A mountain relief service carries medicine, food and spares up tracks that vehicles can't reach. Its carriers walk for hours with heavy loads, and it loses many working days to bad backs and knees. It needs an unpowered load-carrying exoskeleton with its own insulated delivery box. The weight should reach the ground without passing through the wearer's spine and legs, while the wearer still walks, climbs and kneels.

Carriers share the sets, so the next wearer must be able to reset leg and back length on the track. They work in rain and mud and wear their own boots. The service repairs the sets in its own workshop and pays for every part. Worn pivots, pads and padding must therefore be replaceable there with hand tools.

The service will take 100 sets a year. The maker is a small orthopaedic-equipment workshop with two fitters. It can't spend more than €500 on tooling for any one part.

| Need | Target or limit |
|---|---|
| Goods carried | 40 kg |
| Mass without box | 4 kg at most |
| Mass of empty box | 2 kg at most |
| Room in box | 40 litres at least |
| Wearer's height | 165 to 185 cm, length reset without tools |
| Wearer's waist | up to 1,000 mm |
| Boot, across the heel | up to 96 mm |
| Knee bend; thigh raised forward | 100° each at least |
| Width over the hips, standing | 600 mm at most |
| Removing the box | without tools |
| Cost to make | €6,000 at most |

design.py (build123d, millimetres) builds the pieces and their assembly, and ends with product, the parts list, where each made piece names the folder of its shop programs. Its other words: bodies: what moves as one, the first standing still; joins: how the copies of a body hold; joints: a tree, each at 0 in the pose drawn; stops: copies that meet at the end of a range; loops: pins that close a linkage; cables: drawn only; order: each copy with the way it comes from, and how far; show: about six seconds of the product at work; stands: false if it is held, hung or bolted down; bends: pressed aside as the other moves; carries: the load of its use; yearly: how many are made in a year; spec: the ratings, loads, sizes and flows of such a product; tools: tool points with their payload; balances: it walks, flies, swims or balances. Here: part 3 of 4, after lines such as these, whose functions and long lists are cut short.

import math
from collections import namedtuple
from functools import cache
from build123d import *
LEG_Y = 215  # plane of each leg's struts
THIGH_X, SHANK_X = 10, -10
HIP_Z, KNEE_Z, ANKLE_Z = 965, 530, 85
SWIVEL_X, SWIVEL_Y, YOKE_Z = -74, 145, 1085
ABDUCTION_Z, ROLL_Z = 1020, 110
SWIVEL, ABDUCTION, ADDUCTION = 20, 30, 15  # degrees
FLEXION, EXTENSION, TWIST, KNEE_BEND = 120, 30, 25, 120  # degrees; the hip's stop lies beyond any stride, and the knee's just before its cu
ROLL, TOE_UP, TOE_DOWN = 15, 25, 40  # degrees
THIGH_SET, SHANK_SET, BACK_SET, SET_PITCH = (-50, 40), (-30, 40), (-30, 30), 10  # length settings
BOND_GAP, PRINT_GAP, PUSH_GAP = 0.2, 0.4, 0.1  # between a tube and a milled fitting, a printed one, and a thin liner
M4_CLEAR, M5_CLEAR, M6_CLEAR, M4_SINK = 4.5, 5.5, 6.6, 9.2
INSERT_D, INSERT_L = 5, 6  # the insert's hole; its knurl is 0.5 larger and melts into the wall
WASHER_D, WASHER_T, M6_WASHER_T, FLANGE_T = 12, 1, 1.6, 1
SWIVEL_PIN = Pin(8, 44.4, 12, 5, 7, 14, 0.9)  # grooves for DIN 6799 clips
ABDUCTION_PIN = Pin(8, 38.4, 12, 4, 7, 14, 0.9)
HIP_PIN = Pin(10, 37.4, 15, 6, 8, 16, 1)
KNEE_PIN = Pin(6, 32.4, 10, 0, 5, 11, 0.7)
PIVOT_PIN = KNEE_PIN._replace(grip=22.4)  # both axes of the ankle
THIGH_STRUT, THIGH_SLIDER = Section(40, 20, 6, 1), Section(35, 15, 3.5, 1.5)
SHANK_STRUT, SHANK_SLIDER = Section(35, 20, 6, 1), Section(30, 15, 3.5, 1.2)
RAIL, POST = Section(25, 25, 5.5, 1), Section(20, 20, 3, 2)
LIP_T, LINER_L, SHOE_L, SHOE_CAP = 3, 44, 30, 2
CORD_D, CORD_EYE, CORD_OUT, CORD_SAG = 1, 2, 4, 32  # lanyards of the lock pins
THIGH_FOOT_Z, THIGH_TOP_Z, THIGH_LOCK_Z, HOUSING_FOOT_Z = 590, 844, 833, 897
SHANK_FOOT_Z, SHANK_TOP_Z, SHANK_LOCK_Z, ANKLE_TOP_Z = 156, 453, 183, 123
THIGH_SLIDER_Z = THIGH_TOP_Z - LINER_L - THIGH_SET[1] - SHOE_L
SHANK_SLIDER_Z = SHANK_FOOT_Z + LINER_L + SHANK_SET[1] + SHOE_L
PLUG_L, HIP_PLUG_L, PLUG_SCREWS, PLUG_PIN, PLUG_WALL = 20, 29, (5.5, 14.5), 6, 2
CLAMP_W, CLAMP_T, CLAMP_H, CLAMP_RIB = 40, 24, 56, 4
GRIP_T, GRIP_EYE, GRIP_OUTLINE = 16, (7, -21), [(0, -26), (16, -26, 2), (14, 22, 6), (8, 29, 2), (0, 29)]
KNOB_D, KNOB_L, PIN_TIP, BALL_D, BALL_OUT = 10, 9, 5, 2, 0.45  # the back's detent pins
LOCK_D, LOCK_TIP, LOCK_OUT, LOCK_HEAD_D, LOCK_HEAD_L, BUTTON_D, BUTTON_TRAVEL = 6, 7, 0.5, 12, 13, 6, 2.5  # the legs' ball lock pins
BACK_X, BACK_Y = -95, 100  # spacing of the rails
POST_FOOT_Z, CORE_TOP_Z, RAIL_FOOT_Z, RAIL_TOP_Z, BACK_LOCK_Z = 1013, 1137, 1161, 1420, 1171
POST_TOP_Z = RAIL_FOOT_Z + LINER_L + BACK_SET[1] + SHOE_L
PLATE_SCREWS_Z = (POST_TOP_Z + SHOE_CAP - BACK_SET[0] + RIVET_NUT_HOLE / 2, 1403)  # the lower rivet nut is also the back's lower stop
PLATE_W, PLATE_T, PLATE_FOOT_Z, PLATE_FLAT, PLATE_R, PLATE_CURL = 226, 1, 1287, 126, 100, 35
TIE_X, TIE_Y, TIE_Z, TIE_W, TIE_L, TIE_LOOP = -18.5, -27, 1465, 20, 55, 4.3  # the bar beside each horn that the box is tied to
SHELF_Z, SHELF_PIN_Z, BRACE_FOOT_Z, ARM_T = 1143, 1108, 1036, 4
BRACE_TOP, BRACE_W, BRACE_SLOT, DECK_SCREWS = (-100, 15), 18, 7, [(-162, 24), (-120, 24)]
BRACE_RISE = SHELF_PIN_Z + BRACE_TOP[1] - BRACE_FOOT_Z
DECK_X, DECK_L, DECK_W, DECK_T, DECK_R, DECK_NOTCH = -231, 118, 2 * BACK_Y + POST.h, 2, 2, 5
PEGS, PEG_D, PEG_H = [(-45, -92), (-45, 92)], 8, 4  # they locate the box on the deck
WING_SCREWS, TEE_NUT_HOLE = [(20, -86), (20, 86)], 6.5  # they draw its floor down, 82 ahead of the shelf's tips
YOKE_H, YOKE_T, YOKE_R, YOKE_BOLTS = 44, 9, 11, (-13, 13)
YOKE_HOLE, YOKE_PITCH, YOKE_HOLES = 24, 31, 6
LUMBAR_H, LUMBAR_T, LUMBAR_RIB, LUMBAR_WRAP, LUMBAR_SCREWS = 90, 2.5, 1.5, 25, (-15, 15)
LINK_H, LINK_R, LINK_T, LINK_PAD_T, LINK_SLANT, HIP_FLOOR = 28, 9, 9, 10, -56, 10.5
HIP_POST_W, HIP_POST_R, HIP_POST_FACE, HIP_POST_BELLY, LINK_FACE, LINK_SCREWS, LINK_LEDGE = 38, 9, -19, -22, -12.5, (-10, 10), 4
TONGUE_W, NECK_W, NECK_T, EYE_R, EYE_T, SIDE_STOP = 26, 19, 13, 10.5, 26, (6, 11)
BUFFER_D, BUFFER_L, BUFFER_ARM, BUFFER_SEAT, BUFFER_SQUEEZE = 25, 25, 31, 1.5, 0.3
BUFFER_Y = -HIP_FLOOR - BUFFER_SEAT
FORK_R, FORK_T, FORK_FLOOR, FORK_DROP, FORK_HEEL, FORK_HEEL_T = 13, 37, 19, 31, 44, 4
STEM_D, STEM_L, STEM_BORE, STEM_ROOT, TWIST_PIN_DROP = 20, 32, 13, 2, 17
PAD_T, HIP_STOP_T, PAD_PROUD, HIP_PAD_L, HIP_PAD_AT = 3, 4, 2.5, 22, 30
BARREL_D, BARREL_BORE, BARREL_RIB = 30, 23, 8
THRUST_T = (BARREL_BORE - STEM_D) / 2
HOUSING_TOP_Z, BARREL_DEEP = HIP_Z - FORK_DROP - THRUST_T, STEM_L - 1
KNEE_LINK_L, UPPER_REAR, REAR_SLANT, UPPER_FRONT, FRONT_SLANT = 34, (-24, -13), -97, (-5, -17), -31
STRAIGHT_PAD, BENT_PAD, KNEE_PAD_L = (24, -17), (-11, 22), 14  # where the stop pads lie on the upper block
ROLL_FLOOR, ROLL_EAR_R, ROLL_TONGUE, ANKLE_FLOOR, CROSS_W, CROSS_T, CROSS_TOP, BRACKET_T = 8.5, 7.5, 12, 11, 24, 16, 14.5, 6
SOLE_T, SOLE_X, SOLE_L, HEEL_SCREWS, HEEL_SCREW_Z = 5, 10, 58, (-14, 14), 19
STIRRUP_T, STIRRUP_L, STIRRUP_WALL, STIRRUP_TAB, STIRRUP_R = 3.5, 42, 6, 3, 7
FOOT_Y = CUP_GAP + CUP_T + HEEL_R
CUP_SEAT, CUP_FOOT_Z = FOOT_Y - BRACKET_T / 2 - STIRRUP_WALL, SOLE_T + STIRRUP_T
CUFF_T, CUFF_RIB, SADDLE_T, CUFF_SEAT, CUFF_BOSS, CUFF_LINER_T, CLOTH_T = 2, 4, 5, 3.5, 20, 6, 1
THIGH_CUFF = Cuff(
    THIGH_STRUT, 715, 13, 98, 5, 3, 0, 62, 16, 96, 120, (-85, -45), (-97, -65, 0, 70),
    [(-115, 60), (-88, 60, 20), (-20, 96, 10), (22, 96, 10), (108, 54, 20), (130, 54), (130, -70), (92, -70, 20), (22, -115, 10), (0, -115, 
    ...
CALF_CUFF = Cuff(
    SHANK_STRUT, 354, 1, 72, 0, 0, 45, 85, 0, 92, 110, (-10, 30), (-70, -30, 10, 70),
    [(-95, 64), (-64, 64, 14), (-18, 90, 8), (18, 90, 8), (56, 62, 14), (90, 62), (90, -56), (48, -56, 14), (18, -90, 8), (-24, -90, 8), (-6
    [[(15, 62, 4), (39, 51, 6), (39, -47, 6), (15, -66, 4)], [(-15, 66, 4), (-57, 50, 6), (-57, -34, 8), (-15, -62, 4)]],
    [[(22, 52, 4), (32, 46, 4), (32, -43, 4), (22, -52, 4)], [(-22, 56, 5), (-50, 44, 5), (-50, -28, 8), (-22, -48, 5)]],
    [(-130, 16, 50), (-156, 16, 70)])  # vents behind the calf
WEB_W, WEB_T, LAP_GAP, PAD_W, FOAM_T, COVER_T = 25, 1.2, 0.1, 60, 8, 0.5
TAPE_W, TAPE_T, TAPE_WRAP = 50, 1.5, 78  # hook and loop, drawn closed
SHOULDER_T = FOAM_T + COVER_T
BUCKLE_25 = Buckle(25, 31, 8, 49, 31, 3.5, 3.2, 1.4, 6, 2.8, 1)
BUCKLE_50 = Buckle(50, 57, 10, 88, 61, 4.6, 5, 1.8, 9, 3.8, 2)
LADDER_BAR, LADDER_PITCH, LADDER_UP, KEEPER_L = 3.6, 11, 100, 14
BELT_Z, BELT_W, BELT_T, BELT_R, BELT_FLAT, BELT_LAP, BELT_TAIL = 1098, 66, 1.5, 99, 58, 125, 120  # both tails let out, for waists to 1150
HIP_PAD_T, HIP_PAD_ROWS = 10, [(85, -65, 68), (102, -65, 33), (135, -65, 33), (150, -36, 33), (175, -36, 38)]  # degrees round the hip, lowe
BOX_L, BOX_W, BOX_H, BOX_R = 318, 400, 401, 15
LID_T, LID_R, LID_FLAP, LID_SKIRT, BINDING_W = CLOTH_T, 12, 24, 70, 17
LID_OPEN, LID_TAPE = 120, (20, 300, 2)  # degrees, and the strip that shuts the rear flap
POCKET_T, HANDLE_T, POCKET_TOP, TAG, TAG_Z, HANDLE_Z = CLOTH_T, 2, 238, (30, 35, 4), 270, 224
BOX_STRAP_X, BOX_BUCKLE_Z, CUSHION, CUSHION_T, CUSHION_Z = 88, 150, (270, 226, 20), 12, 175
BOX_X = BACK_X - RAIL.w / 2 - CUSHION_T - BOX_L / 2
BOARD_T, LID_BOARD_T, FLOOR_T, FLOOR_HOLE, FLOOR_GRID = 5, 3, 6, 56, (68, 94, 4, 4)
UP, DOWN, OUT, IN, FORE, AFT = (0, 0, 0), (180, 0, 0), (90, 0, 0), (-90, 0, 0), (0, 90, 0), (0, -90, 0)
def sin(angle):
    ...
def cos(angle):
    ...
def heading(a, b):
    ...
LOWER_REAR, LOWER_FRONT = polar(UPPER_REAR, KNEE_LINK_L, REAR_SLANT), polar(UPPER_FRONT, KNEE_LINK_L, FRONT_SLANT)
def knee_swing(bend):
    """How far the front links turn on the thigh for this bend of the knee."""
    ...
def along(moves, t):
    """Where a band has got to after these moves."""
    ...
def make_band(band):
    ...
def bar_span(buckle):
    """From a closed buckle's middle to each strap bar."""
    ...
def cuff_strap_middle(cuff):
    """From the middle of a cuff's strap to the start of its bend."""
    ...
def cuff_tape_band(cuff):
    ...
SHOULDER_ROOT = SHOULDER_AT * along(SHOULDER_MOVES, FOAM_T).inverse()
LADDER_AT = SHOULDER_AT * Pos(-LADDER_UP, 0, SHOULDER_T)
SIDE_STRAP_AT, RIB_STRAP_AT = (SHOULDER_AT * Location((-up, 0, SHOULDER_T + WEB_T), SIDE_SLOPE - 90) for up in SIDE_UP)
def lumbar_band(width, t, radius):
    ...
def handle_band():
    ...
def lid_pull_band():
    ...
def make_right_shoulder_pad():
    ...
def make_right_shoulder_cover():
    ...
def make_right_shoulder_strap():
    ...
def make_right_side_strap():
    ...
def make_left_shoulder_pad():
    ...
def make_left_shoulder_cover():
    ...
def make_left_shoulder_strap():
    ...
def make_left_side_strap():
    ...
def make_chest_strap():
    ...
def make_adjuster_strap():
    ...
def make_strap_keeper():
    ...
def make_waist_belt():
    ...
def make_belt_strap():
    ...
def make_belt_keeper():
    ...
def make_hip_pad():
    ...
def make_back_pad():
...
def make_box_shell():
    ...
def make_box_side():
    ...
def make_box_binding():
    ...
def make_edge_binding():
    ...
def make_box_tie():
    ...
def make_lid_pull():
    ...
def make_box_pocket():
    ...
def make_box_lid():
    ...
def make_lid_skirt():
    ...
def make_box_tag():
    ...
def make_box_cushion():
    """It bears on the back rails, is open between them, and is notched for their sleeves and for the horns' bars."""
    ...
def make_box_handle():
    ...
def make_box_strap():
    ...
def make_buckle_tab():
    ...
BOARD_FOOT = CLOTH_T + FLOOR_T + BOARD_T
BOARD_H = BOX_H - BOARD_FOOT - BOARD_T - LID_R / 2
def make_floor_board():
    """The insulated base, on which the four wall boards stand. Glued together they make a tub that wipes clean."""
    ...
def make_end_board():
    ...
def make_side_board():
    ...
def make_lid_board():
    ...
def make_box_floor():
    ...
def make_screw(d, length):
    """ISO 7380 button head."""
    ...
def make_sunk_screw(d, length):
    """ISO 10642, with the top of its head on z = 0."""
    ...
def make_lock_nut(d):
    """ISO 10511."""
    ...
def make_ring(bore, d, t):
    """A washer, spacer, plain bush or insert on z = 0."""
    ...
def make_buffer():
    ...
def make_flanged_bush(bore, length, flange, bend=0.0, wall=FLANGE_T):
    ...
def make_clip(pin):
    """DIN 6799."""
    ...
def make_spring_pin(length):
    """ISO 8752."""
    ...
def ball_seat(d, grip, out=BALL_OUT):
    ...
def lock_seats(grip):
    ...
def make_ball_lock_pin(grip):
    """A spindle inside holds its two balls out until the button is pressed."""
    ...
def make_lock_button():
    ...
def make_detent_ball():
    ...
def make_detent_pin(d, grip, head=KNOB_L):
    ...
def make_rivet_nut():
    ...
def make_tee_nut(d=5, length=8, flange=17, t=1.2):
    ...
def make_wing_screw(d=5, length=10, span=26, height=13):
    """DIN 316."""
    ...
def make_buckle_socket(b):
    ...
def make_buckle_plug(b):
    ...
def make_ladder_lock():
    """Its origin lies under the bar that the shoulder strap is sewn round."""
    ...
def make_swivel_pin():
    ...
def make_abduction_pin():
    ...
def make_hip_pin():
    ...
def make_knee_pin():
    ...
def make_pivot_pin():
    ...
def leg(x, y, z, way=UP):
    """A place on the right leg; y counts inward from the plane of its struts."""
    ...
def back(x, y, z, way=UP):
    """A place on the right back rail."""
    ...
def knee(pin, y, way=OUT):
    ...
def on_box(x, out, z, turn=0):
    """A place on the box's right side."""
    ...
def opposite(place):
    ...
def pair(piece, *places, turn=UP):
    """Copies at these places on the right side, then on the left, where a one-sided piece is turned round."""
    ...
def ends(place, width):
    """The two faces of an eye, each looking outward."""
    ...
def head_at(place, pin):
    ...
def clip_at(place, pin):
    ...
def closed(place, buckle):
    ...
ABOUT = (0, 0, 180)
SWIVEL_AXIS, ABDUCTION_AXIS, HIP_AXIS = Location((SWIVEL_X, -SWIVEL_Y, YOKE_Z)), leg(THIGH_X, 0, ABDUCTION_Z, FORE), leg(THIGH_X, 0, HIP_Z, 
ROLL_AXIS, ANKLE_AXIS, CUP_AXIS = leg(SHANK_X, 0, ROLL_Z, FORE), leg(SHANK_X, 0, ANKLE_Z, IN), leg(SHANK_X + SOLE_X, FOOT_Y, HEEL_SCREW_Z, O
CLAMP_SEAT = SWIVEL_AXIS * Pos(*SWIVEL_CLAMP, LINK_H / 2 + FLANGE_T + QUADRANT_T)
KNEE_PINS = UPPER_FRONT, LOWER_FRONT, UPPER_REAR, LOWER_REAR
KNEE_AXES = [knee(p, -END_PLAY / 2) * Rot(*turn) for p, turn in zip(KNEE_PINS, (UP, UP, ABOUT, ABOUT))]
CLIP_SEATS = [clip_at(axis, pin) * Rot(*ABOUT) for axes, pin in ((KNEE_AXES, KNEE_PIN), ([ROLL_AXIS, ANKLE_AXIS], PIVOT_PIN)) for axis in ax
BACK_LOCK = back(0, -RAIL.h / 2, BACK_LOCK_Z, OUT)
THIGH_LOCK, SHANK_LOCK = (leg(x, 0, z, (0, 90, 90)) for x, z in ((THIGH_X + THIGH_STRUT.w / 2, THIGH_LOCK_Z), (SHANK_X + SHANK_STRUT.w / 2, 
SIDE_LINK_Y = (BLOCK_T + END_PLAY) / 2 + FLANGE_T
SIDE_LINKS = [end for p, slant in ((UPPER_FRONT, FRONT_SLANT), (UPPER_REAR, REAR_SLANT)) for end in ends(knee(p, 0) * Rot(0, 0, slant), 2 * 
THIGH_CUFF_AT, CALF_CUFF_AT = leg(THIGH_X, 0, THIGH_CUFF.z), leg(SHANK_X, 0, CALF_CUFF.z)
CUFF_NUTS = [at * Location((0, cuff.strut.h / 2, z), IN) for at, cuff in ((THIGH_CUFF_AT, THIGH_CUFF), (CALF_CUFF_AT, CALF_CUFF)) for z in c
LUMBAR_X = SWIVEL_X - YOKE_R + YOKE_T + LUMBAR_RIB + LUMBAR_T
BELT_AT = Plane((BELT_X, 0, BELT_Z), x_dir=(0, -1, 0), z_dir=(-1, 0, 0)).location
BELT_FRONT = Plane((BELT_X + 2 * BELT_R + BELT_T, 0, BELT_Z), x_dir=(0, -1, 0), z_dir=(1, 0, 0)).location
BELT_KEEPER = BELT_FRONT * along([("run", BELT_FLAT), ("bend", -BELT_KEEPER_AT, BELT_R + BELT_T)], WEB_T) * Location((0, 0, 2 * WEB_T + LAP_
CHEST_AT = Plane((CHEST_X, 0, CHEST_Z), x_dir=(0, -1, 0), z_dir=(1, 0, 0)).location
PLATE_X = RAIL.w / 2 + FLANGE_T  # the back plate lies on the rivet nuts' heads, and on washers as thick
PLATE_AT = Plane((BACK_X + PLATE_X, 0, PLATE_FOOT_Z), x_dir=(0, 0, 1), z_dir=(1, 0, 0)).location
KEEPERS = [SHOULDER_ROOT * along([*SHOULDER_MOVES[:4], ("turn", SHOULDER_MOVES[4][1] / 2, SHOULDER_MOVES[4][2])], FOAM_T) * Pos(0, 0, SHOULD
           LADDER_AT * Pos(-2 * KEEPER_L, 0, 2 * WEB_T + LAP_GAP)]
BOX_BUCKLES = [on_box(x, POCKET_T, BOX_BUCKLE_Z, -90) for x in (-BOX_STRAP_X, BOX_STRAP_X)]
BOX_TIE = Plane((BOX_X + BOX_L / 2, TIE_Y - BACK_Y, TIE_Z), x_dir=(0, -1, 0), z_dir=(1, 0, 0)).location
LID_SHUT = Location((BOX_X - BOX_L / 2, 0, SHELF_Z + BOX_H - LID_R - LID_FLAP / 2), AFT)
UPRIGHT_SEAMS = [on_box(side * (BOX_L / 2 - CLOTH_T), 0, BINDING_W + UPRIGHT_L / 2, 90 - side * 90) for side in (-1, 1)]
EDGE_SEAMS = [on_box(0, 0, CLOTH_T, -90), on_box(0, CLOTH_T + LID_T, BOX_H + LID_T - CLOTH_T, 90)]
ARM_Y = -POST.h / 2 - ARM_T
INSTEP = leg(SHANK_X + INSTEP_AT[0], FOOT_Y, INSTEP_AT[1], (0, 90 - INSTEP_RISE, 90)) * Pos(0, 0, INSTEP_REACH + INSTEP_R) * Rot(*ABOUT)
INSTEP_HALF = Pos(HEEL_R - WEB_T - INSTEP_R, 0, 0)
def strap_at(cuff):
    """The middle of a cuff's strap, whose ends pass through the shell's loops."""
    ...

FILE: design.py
def tapes_at(at, cuff):
    """The hook and loop under the two ends of a cuff's strap."""
    middle = cuff_strap_middle(cuff)
    return [at * strap_at(cuff) * end * Pos(0, 0, CLOTH_T) for end in (along(middle, CLOTH_T), along(middle[::-1], CLOTH_T).inverse() * Rot(*ABOUT))]


if __name__ == "__main__":
    m4x8, m4x12, m4x16, m5x35, m6x16 = (make_screw(*size) for size in ((4, 8), (4, 12), (4, 16), (5, 35), (6, 16)))
    washer, washer_5, ball, button = make_ring(4.3, WASHER_D, WASHER_T), make_ring(5.3, 10, WASHER_T), make_detent_ball(), make_lock_button()
    socket_25, plug_25 = make_buckle_socket(BUCKLE_25), make_buckle_plug(BUCKLE_25)
    insert, rivet_nut, nut_4 = make_ring(4, INSERT_D, -INSERT_L), make_rivet_nut(), make_lock_nut(4)
    assembly = Compound(children=[
        Location((SWIVEL_X, 0, YOKE_Z)) * make_pelvic_yoke(),  # Pelvic yoke-1
        *pair(make_back_post(), back(0, 0, POST_FOOT_Z)),  # Back post
        *pair(make_post_plug(), back(0, 0, POST_FOOT_Z)),  # Post plug
        *pair(make_post_guide(), back(0, 0, POST_TOP_Z)),  # Post guide
        *pair(make_screw(6, 30), *[back(-POST.w / 2, 0, YOKE_Z + z, AFT) for z in YOKE_BOLTS]),  # Yoke screw, thread lock
        *pair(make_shelf_arm(), back(0, ARM_Y + ARM_T / 2, SHELF_PIN_Z)),  # Shelf arm
        *pair(make_shelf_brace(), back(0, ARM_Y, BRACE_FOOT_Z, (90, 0, heading((0, 0), (BRACE_TOP[0], BRACE_RISE))))),  # Shelf brace
        Location((DECK_X, 0, SHELF_Z)) * make_shelf_deck(),  # Shelf deck-1
        *pair(washer_5, back(0, ARM_Y, SHELF_PIN_Z, OUT), back(0, POST.h / 2, SHELF_PIN_Z, IN)),  # Arm washer
        *pair(m5x35, back(0, ARM_Y - WASHER_T, SHELF_PIN_Z, OUT)),  # Arm bolt
        *pair(m5x35, back(0, ARM_Y - ARM_T, BRACE_FOOT_Z, OUT)),  # Lower brace bolt
        *pair(make_screw(5, 16), back(BRACE_TOP[0], ARM_Y - ARM_T, SHELF_PIN_Z + BRACE_TOP[1], OUT)),  # Upper brace bolt
        *pair(make_lock_nut(5), *[back(x, y, z, IN) for x, y, z in ((0, POST.h / 2 + WASHER_T, SHELF_PIN_Z), (0, POST.h / 2, BRACE_FOOT_Z), (BRACE_TOP[0], -POST.h / 2, SHELF_PIN_Z + BRACE_TOP[1]))]),  # Lock nut M5
        *pair(m4x12, *[back(x, ARM_Y, SHELF_PIN_Z + z, OUT) for x, z in DECK_SCREWS]),  # Deck screw
        *pair(nut_4, *[back(x, DECK_T - POST.h / 2, SHELF_PIN_Z + z, IN) for x, z in DECK_SCREWS]),  # Deck nut

        *pair(make_back_rail(), back(0, 0, RAIL_FOOT_Z)),  # Back rail
        *pair(make_rail_collar(), back(0, 0, RAIL_FOOT_Z, (0, 0, 90))),  # Rail collar
        back(0, 0, RAIL_FOOT_Z) * make_right_rail_sleeve(),  # Right rail sleeve-1
        opposite(back(0, 0, RAIL_FOOT_Z)) * make_left_rail_sleeve(),  # Left rail sleeve-1
        *pair(make_detent_pin(5, RAIL.h), BACK_LOCK, turn=ABOUT),  # Back lock pin
        *pair(ball, BACK_LOCK * ball_seat(5, RAIL.h)),  # Back lock ball
        back(0, 0, RAIL_TOP_Z) * make_right_shoulder_horn(),  # Right shoulder horn-1
        opposite(back(0, 0, RAIL_TOP_Z)) * make_left_shoulder_horn(),  # Left shoulder horn-1
        *pair(insert, back(RAIL.w / 2 - RAIL.wall - PRINT_GAP / 2, 0, PLATE_SCREWS_Z[1], FORE)),  # Horn insert
        *pair(rivet_nut, back(RAIL.w / 2, 0, PLATE_SCREWS_Z[0], FORE), *CUFF_NUTS),  # Rivet nut
        PLATE_AT * make_back_plate(),  # Back plate-1
        *pair(m4x8, back(PLATE_X + PLATE_T, 0, PLATE_SCREWS_Z[1], FORE)),  # Upper plate screw, thread lock
        *pair(m4x12, back(PLATE_X + PLATE_T, 0, PLATE_SCREWS_Z[0], FORE)),  # Lower plate screw, thread lock
        PLATE_AT * Pos(0, 0, PLATE_T) * make_back_pad(),  # Back pad-1
        SHOULDER_ROOT * make_right_shoulder_pad(),  # Right shoulder pad-1
        opposite(SHOULDER_ROOT) * make_left_shoulder_pad(),  # Left shoulder pad-1
        SHOULDER_ROOT * Pos(0, 0, FOAM_T) * make_right_shoulder_cover(),  # Right shoulder cover-1
        opposite(SHOULDER_ROOT) * Pos(0, 0, FOAM_T) * make_left_shoulder_cover(),  # Left shoulder cover-1
        SHOULDER_ROOT * Pos(0, 0, SHOULDER_T) * make_right_shoulder_strap(),  # Right shoulder strap-1
        opposite(SHOULDER_ROOT) * Pos(0, 0, SHOULDER_T) * make_left_shoulder_strap(),  # Left shoulder strap-1
        *pair(washer, back(RAIL.w / 2, 0, PLATE_SCREWS_Z[1], FORE), *[nut * Pos(0, 0, CUFF_SEAT) for nut in CUFF_NUTS]),  # Large washer
        *pair(make_strap_keeper(), *KEEPERS),  # Strap keeper
        *pair(make_ladder_lock(), LADDER_AT * Pos(0, 0, WEB_T)),  # Ladder lock
        *pair(make_adjuster_strap(), LADDER_AT * Pos(LADDER_PITCH, 0, 0)),  # Adjuster strap
        SIDE_STRAP_AT * make_right_side_strap(),  # Right side strap-1
        opposite(SIDE_STRAP_AT) * make_left_side_strap(),  # Left side strap-1
        RIB_STRAP_AT * make_right_side_strap(),  # Right rib strap-1
        opposite(RIB_STRAP_AT) * make_left_side_strap(),  # Left rib strap-1
        *pair(make_chest_strap(), CHEST_AT * Pos(bar_span(BUCKLE_25), 0, 0)),  # Chest strap
        *pair(socket_25, *[closed(place, BUCKLE_25) for place in BOX_BUCKLES]),  # Buckle socket
        *pair(plug_25, *[closed(place, BUCKLE_25) for place in BOX_BUCKLES]),  # Buckle plug
        closed(CHEST_AT, BUCKLE_25) * socket_25,  # Buckle socket-5
        closed(CHEST_AT, BUCKLE_25) * plug_25,  # Buckle plug-5
        BELT_AT * make_waist_belt(),  # Waist belt-1
        BELT_AT * Pos(0, 0, BELT_T) * make_band(lumbar_band(TAPE_W, TAPE_T, BELT_R + BELT_T)),  # Belt tape-1
        BELT_AT * Pos(0, 0, BELT_T + TAPE_T) * make_lumbar_plate(),  # Lumbar plate-1
        *pair(make_sunk_screw(4, 12), *[Location((LUMBAR_X - M4_SINK / 2 + 1.12 * 4, -YOKE_PITCH, YOKE_Z + z), FORE) for z in LUMBAR_SCREWS]),  # Belt screw, thread lock
        BELT_AT * Pos(0, 0, -HIP_PAD_T) * make_hip_pad(),  # Hip pad-1
        *pair(make_belt_strap(), BELT_FRONT * Pos(BELT_FLAT, 0, 0)),  # Belt strap
        *pair(make_belt_keeper(), BELT_KEEPER),  # Belt keeper
        closed(BELT_FRONT, BUCKLE_50) * make_buckle_socket(BUCKLE_50),  # Belt buckle socket-1
        closed(BELT_FRONT, BUCKLE_50) * make_buckle_plug(BUCKLE_50),  # Belt buckle plug-1

        *pair(make_hip_link(), SWIVEL_AXIS, turn=DOWN),  # Hip link
        *pair(make_ring(6.4, WASHER_D, M6_WASHER_T), CLAMP_SEAT),  # Swivel clamp washer
        *pair(m6x16, CLAMP_SEAT * Pos(0, 0, M6_WASHER_T)),  # Swivel clamp screw
        *pair(make_flanged_bush(8, 9.5, 15), *ends(SWIVEL_AXIS, LINK_H), *ends(ABDUCTION_AXIS, TONGUE_W)),  # Hip bush
        *pair(make_swivel_pin(), head_at(SWIVEL_AXIS, SWIVEL_PIN)),  # Swivel pin
        *pair(make_hip_post(), leg(THIGH_X, 0, ABDUCTION_Z), turn=ABOUT),  # Hip post
        *pair(m6x16, *[leg(THIGH_X + x, HIP_POST_FACE, YOKE_Z, OUT) for x in LINK_SCREWS]),  # Hip post screw, thread lock
        *pair(make_buffer(), leg(THIGH_X, BUFFER_Y, ABDUCTION_Z + BUFFER_ARM, IN)),  # Adduction buffer
        leg(THIGH_X, 0, HIP_Z) * make_right_hip_cross_block(),  # Right hip cross block-1
        opposite(leg(THIGH_X, 0, HIP_Z)) * make_left_hip_cross_block(),  # Left hip cross block-1
        *pair(make_abduction_pin(), head_at(ABDUCTION_AXIS, ABDUCTION_PIN)),  # Abduction pin
        *pair(make_clip(SWIVEL_PIN), clip_at(SWIVEL_AXIS, SWIVEL_PIN), clip_at(ABDUCTION_AXIS, ABDUCTION_PIN)),  # Clip 7
        *pair(make_flanged_bush(HIP_PIN.d, 9, 18), *ends(HIP_AXIS, EYE_T)),  # Flexion bush
        *pair(make_hip_pin(), head_at(HIP_AXIS, HIP_PIN)),  # Hip pin
        *pair(make_clip(HIP_PIN), clip_at(HIP_AXIS, HIP_PIN)),  # Clip 8
        *pair(make_hip_fork(), leg(THIGH_X, 0, HIP_Z)),  # Hip fork
        *pair(make_hip_stop(), leg(THIGH_X - HIP_PAD_AT, 0, HIP_Z - FORK_FLOOR + PAD_PROUD - HIP_STOP_T)),  # Hip stop
        *pair(make_spring_pin(BARREL_D), leg(THIGH_X, -BARREL_D / 2, HIP_Z - FORK_DROP - TWIST_PIN_DROP, OUT)),  # Rotation stop pin
        *pair(make_rotation_housing(), leg(THIGH_X, 0, HOUSING_FOOT_Z)),  # Rotation housing
        *pair(make_flanged_bush(STEM_D, 11.5, 30, 2.5, THRUST_T), leg(THIGH_X, 0, HOUSING_TOP_Z)),  # Thrust bush
        *pair(make_ring(STEM_D, BARREL_BORE, 10), leg(THIGH_X, 0, HOUSING_TOP_Z - BARREL_DEEP)),  # Stem bush

        *pair(make_thigh_slider(), leg(THIGH_X, 0, THIGH_SLIDER_Z)),  # Thigh slider
        *pair(make_spring_pin(THIGH_SLIDER.w), leg(THIGH_X + THIGH_SLIDER.w / 2, 0, HOUSING_FOOT_Z - PLUG_PIN, (0, 90, 90))),  # Thigh spring pin
        *pair(make_thigh_guide(), leg(THIGH_X, 0, THIGH_SLIDER_Z, DOWN)),  # Thigh guide
        *pair(make_thigh_collar(), leg(THIGH_X, 0, THIGH_TOP_Z, DOWN)),  # Thigh collar
        *pair(make_thigh_strut(), leg(THIGH_X, 0, THIGH_FOOT_Z), turn=ABOUT),  # Thigh strut
        *pair(make_ball_lock_pin(THIGH_STRUT.w), THIGH_LOCK),  # Thigh lock pin
        *pair(button, THIGH_LOCK),  # Thigh lock button
        *pair(ball, *[THIGH_LOCK * seat for seat in lock_seats(THIGH_STRUT.w)]),  # Thigh lock ball
        THIGH_CUFF_AT * make_right_thigh_cuff(),  # Right thigh cuff-1
        opposite(THIGH_CUFF_AT) * make_left_thigh_cuff(),  # Left thigh cuff-1
        *pair(make_thigh_liner(), THIGH_CUFF_AT * on_cuff(THIGH_CUFF, -90), turn=ABOUT),  # Thigh liner
        *pair(make_thigh_strap(), THIGH_CUFF_AT * strap_at(THIGH_CUFF), turn=ABOUT),  # Thigh strap
        *pair(make_band(cuff_tape_band(THIGH_CUFF)), *tapes_at(THIGH_CUFF_AT, THIGH_CUFF)),  # Thigh tape
        *pair(m4x16, *[nut * Pos(0, 0, CUFF_SEAT + WASHER_T) for nut in CUFF_NUTS]),  # Cuff screw, thread lock

        *pair(make_upper_knee_block(), leg(0, 0, KNEE_Z)),  # Upper knee block
        *pair(make_lower_knee_block(), leg(0, 0, KNEE_Z)),  # Lower knee block
        *pair(make_knee_side_link(), *SIDE_LINKS),  # Knee side link
        *pair(make_knee_stop(), knee(STRAIGHT_PAD, 0, DOWN), knee(BENT_PAD, 0, AFT)),  # Knee stop
        *pair(make_flanged_bush(6, 8, 12), *[knee(p, y, way) for y, way in ((-SIDE_LINK_Y, IN), (SIDE_LINK_Y, OUT)) for p in KNEE_PINS]),  # Link bush
        *pair(make_flanged_bush(6, 4, 12), *ends(ROLL_AXIS, ROLL_TONGUE), *ends(ANKLE_AXIS, ROLL_TONGUE)),  # Small bush
        *pair(make_knee_pin(), *[head_at(axis, KNEE_PIN) for axis in KNEE_AXES]),  # Knee pin
        *pair(make_pivot_pin(), head_at(ROLL_AXIS, PIVOT_PIN)),  # Pivot pin
        *pair(make_clip(KNEE_PIN), *CLIP_SEATS),  # Clip 5
        *pair(m4x12, *[leg(THIGH_X, -THIGH_STRUT.h / 2, THIGH_FOOT_Z + z, OUT) for z in PLUG_SCREWS], *[leg(SHANK_X, -SHANK_STRUT.h / 2, SHANK_TOP_Z - z, OUT) for z in PLUG_SCREWS]),  # Knee screw, thread lock

        *pair(make_shank_strut(), leg(SHANK_X, 0, SHANK_FOOT_Z), turn=ABOUT),  # Shank strut
        CALF_CUFF_AT * make_right_calf_cuff(),  # Right calf cuff-1
        opposite(CALF_CUFF_AT) * make_left_calf_cuff(),  # Left calf cuff-1
        *pair(make_calf_liner(), CALF_CUFF_AT * on_cuff(CALF_CUFF, -90)),  # Calf liner
        *pair(make_calf_strap(), CALF_CUFF_AT * strap_at(CALF_CUFF)),  # Calf strap
        *pair(make_band(cuff_tape_band(CALF_CUFF)), *tapes_at(CALF_CUFF_AT, CALF_CUFF)),  # Calf tape
        *pair(make_shank_sleeve(), leg(SHANK_X, 0, SHANK_FOOT_Z)),  # Shank sleeve
        *pair(make_shank_collar(), leg(SHANK_X, 0, SHANK_FOOT_Z)),  # Shank collar
        *pair(make_ball_lock_pin(SHANK_STRUT.w), SHANK_LOCK),  # Shank lock pin
        *pair(button, SHANK_LOCK),  # Shank lock button
        *pair(ball, *[SHANK_LOCK * seat for seat in lock_seats(SHANK_STRUT.w)]),  # Shank lock ball
        *pair(make_lock_grip(), leg(SHANK_X + CLAMP_W / 2, 0, SHANK_LOCK_Z)),  # Lock grip
        *pair(make_shank_slider(), leg(SHANK_X, 0, ANKLE_TOP_Z)),  # Shank slider
        *pair(make_shank_guide(), leg(SHANK_X, 0, SHANK_SLIDER_Z)),  # Shank guide
        *pair(make_spring_pin(SHANK_SLIDER.w), leg(SHANK_X + SHANK_SLIDER.w / 2, 0, ANKLE_TOP_Z + PLUG_PIN, (0, 90, 90))),  # Shank spring pin

        *pair(make_ankle_fork(), leg(SHANK_X, 0, ROLL_Z)),  # Ankle fork
        *pair(make_ankle_cross(), leg(SHANK_X, 0, ANKLE_Z)),  # Ankle cross
        *pair(make_pivot_pin(), head_at(ANKLE_AXIS, PIVOT_PIN)),  # Ankle pin
        *pair(make_heel_bracket(), leg(SHANK_X, 0, 0)),  # Heel bracket
        *pair(make_heel_cup(), leg(SHANK_X, FOOT_Y, 0)),  # Heel cup
        *pair(make_heel_plate(), leg(SHANK_X + SOLE_X, FOOT_Y, SOLE_T), turn=ABOUT),  # Heel plate
        *pair(insert, *ends(CUP_AXIS, 2 * CUP_SEAT)),  # Heel insert
        *pair(m4x8, *ends(CUP_AXIS, 2 * (CUP_SEAT + STIRRUP_TAB))),  # Cup screw, thread lock
        *pair(m4x12, *[leg(SHANK_X + SOLE_X + x, -BRACKET_T / 2, HEEL_SCREW_Z, OUT) for x in HEEL_SCREWS]),  # Heel screw, thread lock
        *pair(make_ground_pad(), leg(SHANK_X + SOLE_X, FOOT_Y, 0), turn=ABOUT),  # Ground pad
        *pair(make_instep_strap(), INSTEP * INSTEP_HALF),  # Instep strap
        *pair(make_instep_tab(), INSTEP * Rot(*ABOUT) * INSTEP_HALF),  # Instep tab
        *pair(socket_25, closed(INSTEP, BUCKLE_25)),  # Buckle socket
        *pair(plug_25, closed(INSTEP, BUCKLE_25)),  # Buckle plug

        Location((BOX_X, 0, SHELF_Z)) * make_box_shell(),  # Box shell-1
        Location((BOX_X, 0, SHELF_Z + CLOTH_T)) * make_box_floor(),  # Box floor-1
        Location((BOX_X, 0, SHELF_Z + CLOTH_T + FLOOR_T)) * make_floor_board(),  # Floor board-1
        *[Location((DECK_X + x, y, SHELF_Z)) * make_ring(4.3, PEG_D, PEG_H) for x, y in PEGS],  # Deck peg
        *[Location((DECK_X + x, y, SHELF_Z + PEG_H)) * m4x12 for x, y in PEGS],  # Box screw
        *[Location((DECK_X + x, y, SHELF_Z - DECK_T), DOWN) * nut_4 for x, y in PEGS],  # Box nut
        *[Location((DECK_X + x, y, SHELF_Z + CLOTH_T + FLOOR_T)) * make_tee_nut() for x, y in WING_SCREWS],  # Tee nut
        *[Location((DECK_X + x, y, SHELF_Z - DECK_T), DOWN) * washer_5 for x, y in WING_SCREWS],  # Wing screw washer
        *[Location((DECK_X + x, y, SHELF_Z - DECK_T - WASHER_T), (180, 0, 90)) * make_wing_screw() for x, y in WING_SCREWS],  # Wing screw
        *pair(make_box_side(), on_box(0, -CLOTH_T, 0), turn=ABOUT),  # Box side
        *pair(make_box_binding(), *UPRIGHT_SEAMS),  # Box binding
        *pair(make_edge_binding(), *EDGE_SEAMS),  # Edge binding
        *pair(make_box_pocket(), on_box(0, 0, 0), turn=ABOUT),  # Box pocket
        *pair(make_box_tag(), on_box(0, 0, TAG_Z)),  # Box tag
        *pair(make_box_handle(), on_box(0, -along(handle_band().ahead, HANDLE_T).position.Z, HANDLE_Z), turn=ABOUT),  # Box handle
        *pair(make_buckle_tab(), *[place * Rot(*ABOUT) * Pos(bar_span(BUCKLE_25), 0, 0) for place in BOX_BUCKLES]),  # Buckle tab
        *[Location((BOX_X + x, 0, SHELF_Z - DECK_T), (180, 0, 90)) * make_box_strap() for x in (-BOX_STRAP_X, BOX_STRAP_X)],  # Box strap
        *pair(make_side_board(), on_box(0, -CLOTH_T - BOARD_T, BOARD_FOOT + BOARD_H / 2)),  # Side board
        *[Location((BOX_X + s * (BOX_L / 2 - CLOTH_T), 0, SHELF_Z + BOARD_FOOT + BOARD_H / 2), way) * make_end_board() for s, way in ((-1, FORE), (1, AFT))],  # End board
        Location((BOX_X + BOX_L / 2, 0, SHELF_Z + CUSHION_Z), FORE) * make_box_cushion(),  # Box cushion-1
        Location((BOX_X, 0, SHELF_Z + BOX_H)) * make_box_lid(),  # Box lid-1
        Location((BOX_X, 0, SHELF_Z + BOX_H - LID_BOARD_T)) * make_lid_board(),  # Lid board-1
        *pair(make_lid_skirt(), on_box(-TAPE_T / 2, CLOTH_T, 0), turn=ABOUT),  # Lid skirt
        LID_SHUT * make_panel(oblong(*LID_TAPE), TAPE_T / 2),  # Lid hook tape-1
        LID_SHUT * Pos(0, 0, TAPE_T / 2) * make_panel(oblong(*LID_TAPE), TAPE_T / 2),  # Lid loop tape-1
        LID_SHUT * Location((0, 0, TAPE_T + LID_T - along(lid_pull_band().ahead, WEB_T).position.Z), 90) * make_lid_pull(),  # Lid pull-1
        *pair(make_box_tie(), BOX_TIE),  # Box tie
        *pair(make_panel(oblong(TIE_L - 14, TIE_W, 2), TAPE_T), BOX_TIE * Pos(TIE_L / 2 + 7, 0, WEB_T)),  # Tie tape
    ])


# ================================================================ Product
FRAME, FITTING, NYLON, WEBBING, CANVAS, TRIM = "#4d5b9e anodised aluminium", "#565fa8 anodised aluminium", "#464f8c plastic", "#6f6aa0 fabric", "#807d9e fabric", "#726f92 fabric"
MADE = {
    ("aluminium 7075-T6", FITTING): ["Pelvic yoke", "Shelf arm", "Shelf brace", "Hip link", "Hip post", "Right hip cross block", "Left hip cross block", "Hip fork", "Rotation housing",
                                     "Upper knee block", "Lower knee block", "Knee side link", "Ankle fork", "Ankle cross", "Heel bracket", "Heel plate", "Post plug"],
    ("aluminium 6061-T6", FRAME): ["Back post", "Back rail", "Thigh slider", "Thigh strut", "Shank strut", "Shank slider"],
    ("aluminium 5052-H32", FRAME): ["Shelf deck", "Back plate"],
    ("stainless steel 420", "stainless steel"): ["Swivel pin", "Abduction pin", "Hip pin", "Knee pin", "Pivot pin", "Ankle pin"],
    ("PA12", NYLON): ["Post guide", "Rail collar", "Right rail sleeve", "Left rail sleeve", "Right shoulder horn", "Left shoulder horn", "Lumbar plate", "Thigh guide", "Thigh collar",
                      "Shank collar", "Shank sleeve", "Shank guide", "Lock grip"],
    ("PA12", "#6e706f plastic"): ["Right thigh cuff", "Left thigh cuff", "Right calf cuff", "Left calf cuff"],
    ("PA12", "#7d86b4 plastic"): ["Heel cup"],
    ("rubber PU", "black rubber"): ["Hip stop", "Knee stop"],  # 90 Shore A
    ("rubber NBR", "black rubber"): ["Ground pad"],
    ("foam", "#3a3c3c fabric"): ["Thigh liner", "Calf liner", "Back pad"],  # foam sheet that is sold faced with knit
    ("foam", "#77787c fabric"): ["Hip pad"],
    ("foam", "#8583b0 fabric"): ["Right shoulder pad", "Left shoulder pad", "Box cushion"],
    ("fabric", "#8583b0 fabric"): ["Right shoulder cover", "Left shoulder cover"],
    ("foam", "#c8cacc plastic"): ["End board", "Side board", "Floor board", "Lid board"],  # stiff closed-cell board that is sold faced with foil
    ("fabric", "#4b4d4e fabric"): ["Thigh strap", "Calf strap", "Instep strap", "Instep tab", "Right rib strap", "Left rib strap", "Strap keeper"],
    ("fabric", WEBBING): ["Right shoulder strap", "Left shoulder strap", "Right side strap", "Left side strap", "Adjuster strap", "Chest strap", "Waist belt", "Belt strap", "Belt keeper"],
    ("fabric", CANVAS): ["Box shell", "Box side", "Box pocket", "Box lid", "Lid skirt"],
    ("fabric", TRIM): ["Box binding", "Edge binding", "Box tag", "Box handle", "Lid pull", "Box strap", "Box tie", "Buckle tab"],
    ("plywood", "plywood"): ["Box floor"],
}
SCREWS = {"M4x8": ["Upper plate screw, thread lock", "Cup screw, thread lock"],
          "M4x12": ["Knee screw, thread lock", "Lower plate screw, thread lock", "Heel screw, thread lock", "Deck screw", "Box screw"],
          "M4x16": ["Cuff screw, thread lock"], "M5x16": ["Upper brace bolt"], "M5x35": ["Arm bolt", "Lower brace bolt"],
          "M6x16": ["Hip post screw, thread lock", "Swivel clamp screw"], "M6x30": ["Yoke screw, thread lock"]}
STANDARD = {"Lock nut M5": "ISO7040 M5", "Deck nut": "ISO10511 M4", "Box nut": "ISO10511 M4", "Arm washer": "ISO7089 M5", "Horn insert": "INSERT M4x6", "Heel insert": "INSERT M4x6",
            "Clip 5": "DIN6799 5", "Clip 7": "DIN6799 7", "Clip 8": "DIN6799 8", "Belt screw, thread lock": "ISO10642 M4x12",
            "Swivel clamp washer": "ISO7089 M6", "Wing screw washer": "ISO7089 M5"}
COMPOSITE, TAPE = ("mild steel strip with sintered bronze and PTFE lining", "tin-plated steel"), ("nylon fabric", "#3a3c3c fabric")
BUSH, POM, STAINLESS, SPRING = ("filled pet with solid lubricant", "dark grey plastic"), ("pom", "#45445a plastic"), ("stainless steel 304", "stainless steel"), ("spring steel", "zinc flake steel")
UNITS = {
    "Small bush": ("flanged composite bush 6 x 8 x 4, flange 12", *COMPOSITE, 1.13),
    "Link bush": ("flanged composite bush 6 x 8 x 8, flange 12", *COMPOSITE, 1.79),
    "Flexion bush": ("flanged composite bush 10 x 12 x 9, flange 18", *COMPOSITE, 3.39),
    "Hip bush": ("flanged composite bush 8 x 10 x 9.5, flange 15", *COMPOSITE, 2.75),
    "Thrust bush": ("flanged composite bush 20 x 23 x 11.5, flange 30", *COMPOSITE, 12.02),
    "Stem bush": ("plain sleeve bush 20 x 23 x 10, plastic, low water uptake, 50 MPa", *BUSH, 1.6),
    "Adduction buffer": ("cylindrical elastomer buffer 25 x 25, solid polyurethane, 55 Shore D", "polyurethane rubber", "black rubber", 14.5),
    "Tee nut": ("tee nut M5 x 8, plain flange 17 for bonding, steel", "mild steel", "zinc steel", 2.7),
    "Wing screw": ("wing screw M5 x 10, DIN 316, zinc steel", "mild steel", "zinc steel", 7.4),
    "Deck peg": ("round spacer M4 x 4, bore 4.3, outside 8, aluminium", "aluminium 6061-T6", "aluminium", 0.4),
    "Large washer": ("large or penny washer ISO7093 M4, 12 x 1, zinc steel", "mild steel", "zinc steel", 0.77),
    "Rotation stop pin": ("slotted spring pin ISO 8752 4 x 30, heavy duty, 11.24 kN", *SPRING, 1.8),
    "Thigh spring pin": ("slotted spring pin ISO 8752 4 x 35, heavy duty, 11.24 kN", *SPRING, 2.1),
    "Shank spring pin": ("slotted spring pin ISO 8752 4 x 30, heavy duty, 11.24 kN", *SPRING, 1.8),
    "Back lock pin": ("detent pin 5 x 25 with knob, stainless, 12 kN double shear", *STAINLESS, 9),
    "Thigh lock pin": ("ball lock pin 6 x 40, button head, stainless, 16 kN double shear", *STAINLESS, 17.7),
    "Shank lock pin": ("ball lock pin 6 x 35, button head, stainless, 16 kN double shear", *STAINLESS, 16.6),
    "Rivet nut": ("blind rivet nut M4, flat head, sheet 0.5-3, steel", "zinc steel", "zinc steel", 1.38),
    "Buckle socket": ("side-release buckle 25 mm, acetal, black", *POM, 3.2),
    "Buckle plug": ("side-release buckle 25 mm, acetal, black", *POM, 2.8),
    "Belt buckle socket": ("dual-adjust side-release buckle 50 mm, acetal, black", *POM, 14),
    "Belt buckle plug": ("dual-adjust side-release buckle 50 mm, acetal, black", *POM, 10.8),
    "Thigh tape": ("hook and loop tape 50 mm, sew-on, 110 long", *TAPE, 3.3),
    "Calf tape": ("hook and loop tape 50 mm, sew-on, 100 long", *TAPE, 3),
    "Belt tape": ("hook and loop tape 50 mm, adhesive hook and sew-on loop, 205 long", *TAPE, 7),
    "Tie tape": ("hook and loop tape 20 mm, sew-on, 41 long", *TAPE, 0.5),
    "Lid hook tape": ("hook and loop tape 20 mm, sew-on, 300 long", *TAPE, 1.8),
    "Lid loop tape": ("hook and loop tape 20 mm, sew-on, 300 long", *TAPE, 1.8),
    "Ladder lock": ("ladder lock buckle 25 mm, acetal", *POM, 2.8),
}
pieces = {name: {"folder": name.lower().replace(" ", "_"), "material": material, "finish": finish} for (material, finish), names in MADE.items() for name in names}
pieces |= {name: {"bought": f"ISO7380 {size}", "finish": "stainless steel"} for size, names in SCREWS.items() for name in names}
pieces |= {name: {"bought": bought, "finish": "brass" if "insert" in name else "stainless steel"} for name, bought in STANDARD.items()}
pieces |= {name: dict(zip(("bought", "material", "finish", "grams"), unit)) for name, unit in UNITS.items()}
pieces |= {f"{name} ball": pieces[f"{name} pin"] | {"grams": 0.03} for name in ("Back lock", "Thigh lock", "Shank lock")}
pieces |= {f"{name} button": pieces[f"{name} pin"] | {"grams": 1.9} for name in ("Thigh lock", "Shank lock")}
pieces["Right rib strap"]["folder"], pieces["Left rib strap"]["folder"] = "right_side_strap", "left_side_strap"
pieces["Ankle pin"]["folder"] = "pivot_pin"
pieces["Rivet nut"]["threads"] = [{"male": False, "d": 4, "pitch": 0.7, "from": [0, 0, -5.5], "to": [0, 0, -10]}]
pieces["Tee nut"]["threads"] = [{"male": False, "d": 5, "pitch": 0.8, "from": [0, 0, 1.2], "to": [0, 0, -6.8]}]
pieces["Wing screw"]["threads"] = [{"male": True, "d": 5, "pitch": 0.8, "from": [0, 0, 0], "to": [0, 0, -10]}]

bodies, joins, joints, stops, loops, cables, order = {"pelvis": ["Pelvic yoke-1"], "back": []}, [], [], [], [], [], []
ABOVE, BELOW, FRONT, REAR = [0, 0, 1], [0, 0, -1], [1, 0, 0], [-1, 0, 0]
SIDES, back_freed = {"right": -1, "left": 1}, {}


def copies(side, name, count=1):
    return [f"{name}-{k + 1 + count * (side == 'left')}" for k in range(count)]


def put(what, way=None, travel=30):
    return {"put": what if isinstance(what, list) else [what]} | ({"from": list(way), "travel": travel} if way else {})


def threaded(what):
    return {"put": [what], "in_place": "threaded"}


def group(name, *steps):
    order.append({"group": name, "steps": list(steps)})
    return "@" + name


def join(how, base, *others):
    joins.extend([other, base, how] for other in others)


def add_joint(name, kind, on, moves, at, axis, span=None, meets=(), **more):
    joints.append({"name": name, "type": kind, "on": on, "moves": moves, "at": list(at), "axis": list(axis)} | ({"range": list(span)} if span else {}) | more)
    stops.extend({"joint": name, "at": end, "between": list(two)} for end, two in zip(span or (), meets))


def add_lock(name, on, members, at, way, grip, inner, ball, catch):
    """A detent pin through a telescope. Its sprung ball gives way as it is pulled. Gives the setting that frees the inner tube."""
    bodies[f"{name} pin"], bodies[f"{name} ball"], pressed = members, [ball], {f"{name} detent": BALL_OUT}
    add_joint(f"{name} lock", "slide", on, f"{name} pin", at, way, (0, grip + 2 * PIN_TIP), comes_out=True, after=pressed, holds_by=[ball, catch])
    add_joint(f"{name} detent", "slide", f"{name} pin", f"{name} ball", Vector(at) - Vector(*way) * grip, BELOW, (0, BALL_OUT), holds_by=[ball, members[0]])
    return pressed | {f"{name} lock": (grip + inner) / 2 + PIN_TIP + BOND_GAP}


def add_ball_lock(name, members, button, balls, at, strut, slider, catch):
    """A ball lock pin through a leg's telescope. Its balls can sink only while its button is pressed. Gives the setting that frees the slider."""
    bodies[f"{name} pin"], bodies[f"{name} button"], pressed = members, [button], {f"{name} button": BUTTON_TRAVEL}
    sunk = {f"{name} {which} ball": LOCK_OUT for which in ("upper", "lower")}
    add_joint(f"{name} lock", "slide", name, f"{name} pin", at, FRONT, (0, strut.w + 2 * LOCK_TIP), comes_out=True, after=pressed | sunk, holds_by=[balls[0], catch])
    add_joint(f"{name} button", "slide", f"{name} pin", f"{name} button", at, REAR, (0, BUTTON_TRAVEL), holds_by=[button, members[0]])
    for body, ball, way in zip(sunk, balls, (BELOW, ABOVE)):
        bodies[body] = [ball]
        add_joint(body, "slide", f"{name} pin", body, Vector(at) - Vector(strut.w, 0, 0), way, (0, LOCK_OUT), after=pressed, holds_by=[ball, members[0]])
    return pressed | sunk | {f"{name} lock": (strut.w + slider.w) / 2 + LOCK_TIP + BOND_GAP}


def add_lanyard(name, on, eye, leaving, knot):
    """A cord from the eye of a collar to its lock pin, with slack enough to draw the pin."""
    low = (Vector(eye) + Vector(knot)) / 2 + Vector(*leaving) * 8 - Vector(0, 0, CORD_SAG)
    across = Vector(knot[0] - eye[0], knot[1] - eye[1], 0).normalized()
    cables.append({"d": CORD_D, "finish": "black fabric", "through": [[on, list(eye), leaving], [on, list(low), list(across)], [f"{name} pin", list(knot), ABOVE]]})

def add_leg(side):
    """Bodies, joins, joints and sub-assemblies of one leg. Gives the steps that hang it on the yoke."""
    s, other = SIDES[side], "left" if side == "right" else "right"
    y, outside, inside = s * LEG_Y, [0, s, 0], [0, -s, 0]

    def one(name):
        return copies(side, name)[0]

    link, post, buffer, fork, housing, upper, lower, cross, bracket, cup = map(one, (
        "Hip link", "Hip post", "Adduction buffer", "Hip fork", "Rotation housing", "Upper knee block", "Lower knee block", "Ankle cross", "Heel bracket", "Heel cup"))
    block, thigh_cuff, calf_cuff = (f"{side.title()} {name}-1" for name in ("hip cross block", "thigh cuff", "calf cuff"))
    hip_bush, bush, clip_7, clip_5, nuts, cuff_screws, knee_screws = (copies(side, *kind) for kind in (
        ("Hip bush", 4), ("Small bush", 4), ("Clip 7", 2), ("Clip 5", 6), ("Rivet nut", 5), ("Cuff screw, thread lock", 4), ("Knee screw, thread lock", 4)))
    side_links, link_bush, knee_pins, washers = copies(side, "Knee side link", 4), copies(side, "Link bush", 8), copies(side, "Knee pin", 4), copies(side, "Large washer", 5)[1:]
    buckle, clamp = [f"Buckle {half}-{6 + (side == 'left')}" for half in ("socket", "plug")], [one("Swivel clamp washer"), one("Swivel clamp screw")]
    locks, buttons = ([one(f"{limb} lock {part}") for limb in ("Thigh", "Shank")] for part in ("pin", "button"))
    flexion_bush, thigh_balls, shank_balls, pads, thigh_tapes, calf_tapes, inserts, heel_screws, cup_screws, post_screws = (copies(side, name, 2) for name in (
        "Flexion bush", "Thigh lock ball", "Shank lock ball", "Knee stop", "Thigh tape", "Calf tape", "Heel insert",
        "Heel screw, thread lock", "Cup screw, thread lock", "Hip post screw, thread lock"))

    for name, members in {
        "hip link": [link, *hip_bush[:2], *clamp, post, buffer, *post_screws, one("Abduction pin"), clip_7[1]],
        "hip block": [block, *hip_bush[2:], *flexion_bush],
        "hip fork": [fork, *map(one, ("Hip pin", "Clip 8", "Hip stop", "Rotation stop pin"))],
        "thigh slider": [housing, *map(one, ("Thrust bush", "Stem bush", "Thigh slider", "Thigh spring pin", "Thigh guide"))],
        "thigh": [upper, *pads, *knee_screws[:2], thigh_cuff, *nuts[1:3], *cuff_screws[:2], *washers[:2], *thigh_tapes,
                  *map(one, ("Thigh strut", "Thigh collar", "Thigh liner", "Thigh strap"))],
        "front links": [*side_links[:2], *link_bush[0:2], *link_bush[4:6], *knee_pins[:2], *clip_5[:2]],  # the pins float, and mostly stay with the blocks
        "rear links": [*side_links[2:], *link_bush[2:4], *link_bush[6:8], *knee_pins[2:], *clip_5[2:4]],
        "shank": [lower, *knee_screws[2:], calf_cuff, *nuts[3:], *cuff_screws[2:], *washers[2:], *calf_tapes,
                  *map(one, ("Shank strut", "Shank collar", "Shank sleeve", "Calf liner", "Calf strap"))],
        "shank slider": [*map(one, ("Shank slider", "Shank guide", "Shank spring pin", "Ankle fork", "Pivot pin")), clip_5[4]],
        "ankle": [cross, *bush[:2], one("Ankle pin"), clip_5[5]],
        "foot": [bracket, *bush[2:], cup, *inserts, *heel_screws, *cup_screws, *buckle, *map(one, ("Heel plate", "Ground pad", "Instep strap", "Instep tab"))],
    }.items():
        bodies[f"{side} {name}"] = members

    join("press", link, *hip_bush[:2])
    join("press", block, *hip_bush[2:], *flexion_bush)
    join("press", fork, one("Rotation stop pin"))
    join("press", housing, one("Thrust bush"), one("Stem bush"), one("Thigh spring pin"))
    join("press", one("Ankle fork"), one("Shank spring pin"))
    join("glue", one("Thigh strut"), upper)
    join("glue", one("Shank strut"), lower, one("Shank sleeve"))
    join("glue", upper, *pads)
    join("press", cup, *inserts)  # knurled inserts, melted in
    for eye, seated in (*zip(side_links, (link_bush[k:k + 2] for k in (0, 4, 2, 6))), (cross, bush[:2]), (bracket, bush[2:])):
        join("press", eye, *seated)
    join("snap", one("Thigh strut"), one("Thigh collar"))
    join("snap", one("Shank strut"), one("Shank collar"))
    join("glue", locks[1], one("Lock grip"))
    join("crimp", one("Thigh strut"), *nuts[1:3])
    join("crimp", one("Shank strut"), *nuts[3:])
    join("glue", one("Thigh slider"), housing, one("Thigh guide"))
    join("glue", one("Shank slider"), one("Ankle fork"), one("Shank guide"))
    for base, bonded in ((fork, "Hip stop"), (post, "Adduction buffer"), (one("Heel plate"), "Ground pad")):
        join("glue", base, one(bonded))
    for shell, liner in ((thigh_cuff, "Thigh liner"), (calf_cuff, "Calf liner")):
        join("glue", shell, one(liner))  # self-adhesive hook tape: the liner peels off for washing, and to reach the cuff's screws
    for shell, strap, tapes in ((thigh_cuff, "Thigh strap", thigh_tapes), (calf_cuff, "Calf strap", calf_tapes)):
        join("sew", one(strap), shell, *tapes)  # each end goes round a bar of the shell and is closed by its hook and loop
    join("sew", one("Instep tab"), cup, buckle[0])
    join("sew", one("Instep strap"), cup, buckle[1])  # at the plug it is threaded through the ladder bars and pulled tight

    def joint(name, kind, on, moves, *rest, **more):
        add_joint(f"{side} {name}", kind, on if on == "pelvis" else f"{side} {on}", f"{side} {moves}", *rest, **more)

    def pin(place):
        return place[0], y, KNEE_Z + place[1]

    free, hip = {"holds_by": "hand", "lifted": True}, (THIGH_X, y, HIP_Z)  # the wearer's leg moves and holds these hinges, and lifts the foot
    apart = {f"{other} hip abduction": ABDUCTION}  # no interlock: the other leg only has to be out of the way
    joint("hip swivel", "hinge", "pelvis", "hip link", (SWIVEL_X, s * SWIVEL_Y, YOKE_Z), (0, 0, s), (-SWIVEL, SWIVEL), [(link, "Pelvic yoke-1")] * 2,
          holds_by=[clamp[0], "Pelvic yoke-1"], lifted=True)
    joint("hip abduction", "hinge", "hip link", "hip block", (THIGH_X, y, ABDUCTION_Z), (s, 0, 0), (-ADDUCTION, ABDUCTION), [(block, post)] * 2, after=apart, **free)
    joint("hip flexion", "hinge", "hip block", "hip fork", hip, (0, -1, 0), (-EXTENSION, FLEXION), [(one("Hip stop"), block), (fork, block)], **free)
    joint("thigh rotation", "hinge", "hip fork", "thigh slider", hip, (0, 0, s), (-TWIST, TWIST), [(housing, one("Rotation stop pin"))] * 2, **free)
    pulled = add_ball_lock(f"{side} thigh", locks[:1], buttons[0], thigh_balls, (THIGH_X + THIGH_STRUT.w / 2, y, THIGH_LOCK_Z), THIGH_STRUT, THIGH_SLIDER, one("Thigh strut"))
    joint("thigh length", "slide", "thigh slider", "thigh", (THIGH_X, y, THIGH_TOP_Z), BELOW, THIGH_SET, [(one("Thigh collar"), housing), (one("Thigh collar"), one("Thigh guide"))],
          after=pulled, holds_by=[locks[0], one("Thigh slider")], lifted=True)
    add_lanyard(f"{side} thigh", f"{side} thigh", (THIGH_X, y + s * (THIGH_STRUT.h / 2 + CORD_OUT), THIGH_TOP_Z - CORD_D / 2), outside,
                (THIGH_X + (THIGH_STRUT.w + LOCK_HEAD_L) / 2, y + s * (LOCK_HEAD_D / 2 - CORD_D), THIGH_LOCK_Z))
    # The knee's range is the swing of its front links, which turn 125.5 degrees on the thigh for a bend of 120
    joint("knee", "hinge", "thigh", "front links", pin(UPPER_FRONT), (0, 1, 0), (0, knee_swing(KNEE_BEND)), [(pad, lower) for pad in pads], **free)
    joint("front links", "hinge", "front links", "shank", pin(LOWER_FRONT), (0, 1, 0))
    joint("rear links", "hinge", "thigh", "rear links", pin(UPPER_REAR), (0, 1, 0))
    loops.append({"between": [f"{side} rear links", f"{side} shank"], "at": list(pin(LOWER_REAR)), "axis": [0, 1, 0]})
    add_lanyard(f"{side} shank", f"{side} shank", (SHANK_X, y + s * (SHANK_STRUT.h / 2 + CORD_OUT), SHANK_FOOT_Z - LIP_T - CORD_D / 2), outside,
                (SHANK_X + CLAMP_W / 2 + GRIP_EYE[0], y + s * (GRIP_T + CORD_D) / 2, SHANK_LOCK_Z + GRIP_EYE[1]))
    pulled = add_ball_lock(f"{side} shank", [locks[1], one("Lock grip")], buttons[1], shank_balls, (SHANK_X + SHANK_STRUT.w / 2, y, SHANK_LOCK_Z), SHANK_STRUT, SHANK_SLIDER,
                           one("Shank strut"))
    joint("shank length", "slide", "shank", "shank slider", (SHANK_X, y, SHANK_FOOT_Z), BELOW, SHANK_SET, [(one("Ankle fork"), one("Shank collar")), (one("Shank guide"), one("Shank collar"))],
          after=pulled, holds_by=[locks[1], one("Shank slider")], lifted=True)
    joint("ankle roll", "hinge", "shank slider", "ankle", (SHANK_X, y, ROLL_Z), (s, 0, 0), (-ROLL, ROLL), [(cross, one("Ankle fork"))] * 2, **free)
    joint("ankle flexion", "hinge", "ankle", "foot", (SHANK_X, y, ANKLE_Z), (0, -1, 0), (-TOE_DOWN, TOE_UP), [(bracket, cross)] * 2, **free)

    def built(name, *steps):
        return group(f"{side} {name}", *steps)

    eyes = [built(f"{name} link", put(eye), put(link_bush[k:k + 2], way))
            for name, eye, k, way in zip(("outer front", "inner front", "outer rear", "inner rear"), side_links, (0, 4, 2, 6), (inside, outside) * 2)]
    thigh_slider = built("thigh slider", put(housing), put(one("Stem bush"), ABOVE, 45), put(one("Thrust bush"), ABOVE), put(one("Thigh slider"), BELOW),
                         put(one("Thigh spring pin"), FRONT, 45), put(one("Thigh collar"), BELOW, 130), put(one("Thigh guide"), BELOW, 40))
    ankle = built("ankle cross", put(cross), put(bush[0], FRONT), put(bush[1], REAR))
    shank_slider = built("shank slider", put(one("Ankle fork")), put(one("Shank slider"), ABOVE), put(one("Shank spring pin"), FRONT, 40), put(one("Shank collar"), ABOVE, 130),
                         put(one("Shank guide"), ABOVE, 40), put(ankle, BELOW), put(one("Pivot pin"), FRONT, 40), put(clip_5[4], BELOW, 12))
    thigh = built("thigh", put(one("Thigh strut")), put(nuts[1:3], inside), put(thigh_slider, ABOVE, 130), put([locks[0], buttons[0], *thigh_balls], FRONT, 55))
    shank = built("shank", put(one("Shank strut")), put(nuts[3:], inside), put(one("Shank sleeve"), BELOW, 70), put(shank_slider, BELOW, 130),
                  put([locks[1], buttons[1], *shank_balls], FRONT, 55), put(one("Lock grip"), FRONT))
    heel_cup = built("heel cup", put(cup), put(inserts[0], outside), put(inserts[1], inside))
    heel_bracket = built("heel bracket", put(bracket), put(bush[2], inside), put(bush[3], outside))
    foot = built("foot", put(one("Heel plate")), put(heel_cup, ABOVE), put(cup_screws[0], outside), put(cup_screws[1], inside),
                 put(one("Ground pad"), BELOW), put(buckle, [1, 0, 1]), threaded(one("Instep tab")), threaded(one("Instep strap")))
    hip_block = built("hip block", put(block), put(hip_bush[2], FRONT), put(hip_bush[3], REAR), put(flexion_bush[0], inside), put(flexion_bush[1], outside))
    hip_link = built("hip link", put(link), put(hip_bush[0], ABOVE), put(hip_bush[1], BELOW), put(post, outside), put(post_screws, outside), put(buffer, inside))
    hip_unit = built("hip", put(fork), put(one("Hip stop"), ABOVE, 45), put(hip_block, ABOVE, 45), put(one("Hip pin"), inside, 45), put(one("Clip 8"), REAR, 15))
    limb = built("leg", put(upper), put(pads[0], BELOW, 45), put(pads[1], REAR), put(eyes[::2], outside), put(knee_pins[::2], outside, 50),
                 put(lower, BELOW, 50), put(knee_pins[1::2], outside, 50), put(eyes[1::2], inside), put(clip_5[:2], FRONT, 12), put(clip_5[2:4], REAR, 12),
                 put(thigh, ABOVE), put(shank, BELOW), put(knee_screws, outside), put(hip_unit, ABOVE, 45), put(one("Rotation stop pin"), outside),
                 put([thigh_cuff, calf_cuff], inside), put(washers, inside), put(cuff_screws, inside), put(one("Thigh liner"), inside, 130),
                 put(one("Calf liner"), [sin(CALF_CUFF.swing), -s * cos(CALF_CUFF.swing), 0], 110),
                 *map(threaded, (one("Thigh strap"), *thigh_tapes, one("Calf strap"), *calf_tapes)))
    return [put(hip_link, outside, 70), put(one("Swivel pin"), ABOVE, 55), put(clip_7[0], REAR, 15), *[put(piece, ABOVE) for piece in clamp], put(limb, BELOW, 60),
            put(one("Abduction pin"), FRONT, 45), put(clip_7[1], ABOVE, 15), put(heel_bracket, BELOW), put(one("Ankle pin"), inside), put(clip_5[5], FRONT, 12),
            put(foot, inside), put(heel_screws, outside)]


def add_back(side):
    """One post with its rail and horn. Gives the steps that bolt it to the yoke, with its side of the shelf."""
    s = SIDES[side]
    outside, inside, horn = [0, s, 0], [0, -s, 0], f"{side.title()} shoulder horn-1"
    post, foot, guide, rail, collar, lock, ball, arm, brace = (copies(side, name)[0] for name in (
        "Back post", "Post plug", "Post guide", "Back rail", "Rail collar", "Back lock pin", "Back lock ball", "Shelf arm", "Shelf brace"))
    insert, nut, sleeve = copies(side, "Horn insert")[0], copies(side, "Rivet nut", 5)[0], f"{side.title()} rail sleeve-1"
    bodies["back"] += [rail, collar, sleeve, horn, insert, nut]
    back_freed.update(add_lock(f"{side} back", "back", [lock], (BACK_X, s * (BACK_Y + RAIL.h / 2), BACK_LOCK_Z), outside, RAIL.h, POST.h, ball, rail))
    add_lanyard(f"{side} back", "back", (BACK_X + RAIL.w / 2 + CORD_OUT, s * BACK_Y, RAIL_FOOT_Z - LIP_T - CORD_D / 2), outside,
                (BACK_X + KNOB_D / 2, s * (BACK_Y + (RAIL.h + KNOB_L) / 2), BACK_LOCK_Z))
    join("glue", post, foot, guide)
    join("glue", rail, sleeve, horn)
    join("snap", rail, collar)
    join("crimp", rail, nut)
    join("press", horn, insert)  # a knurled insert, melted in
    horn_unit = group(f"{side} horn", put(horn), put(insert, FRONT))
    rail_unit = group(f"{side} rail", put(rail), put(sleeve, BELOW, 110), put(nut, FRONT), put(horn_unit, ABOVE, 40))
    mast = group(f"{side} post", put(post), put(foot, BELOW, 140), put(collar, ABOVE, 120), put(guide, ABOVE, 40), put(rail_unit, ABOVE, 120), put([lock, ball], outside, 40))
    bolts = [copies(side, name)[0] for name in ("Arm bolt", "Lower brace bolt", "Upper brace bolt")]
    washers = copies(side, "Arm washer", 2)
    return [put(mast, REAR), put(copies(side, "Yoke screw, thread lock", 2), REAR, 40), put(arm, outside, 10), put(brace, outside), put(washers[0], outside), put(washers[1], inside),
            put(bolts, outside, 50), put(copies(side, "Lock nut M5", 3), inside)]


def off_saddle(side):
    return tuple(Plane(SHOULDER_ROOT if side == "right" else opposite(SHOULDER_ROOT)).z_dir)
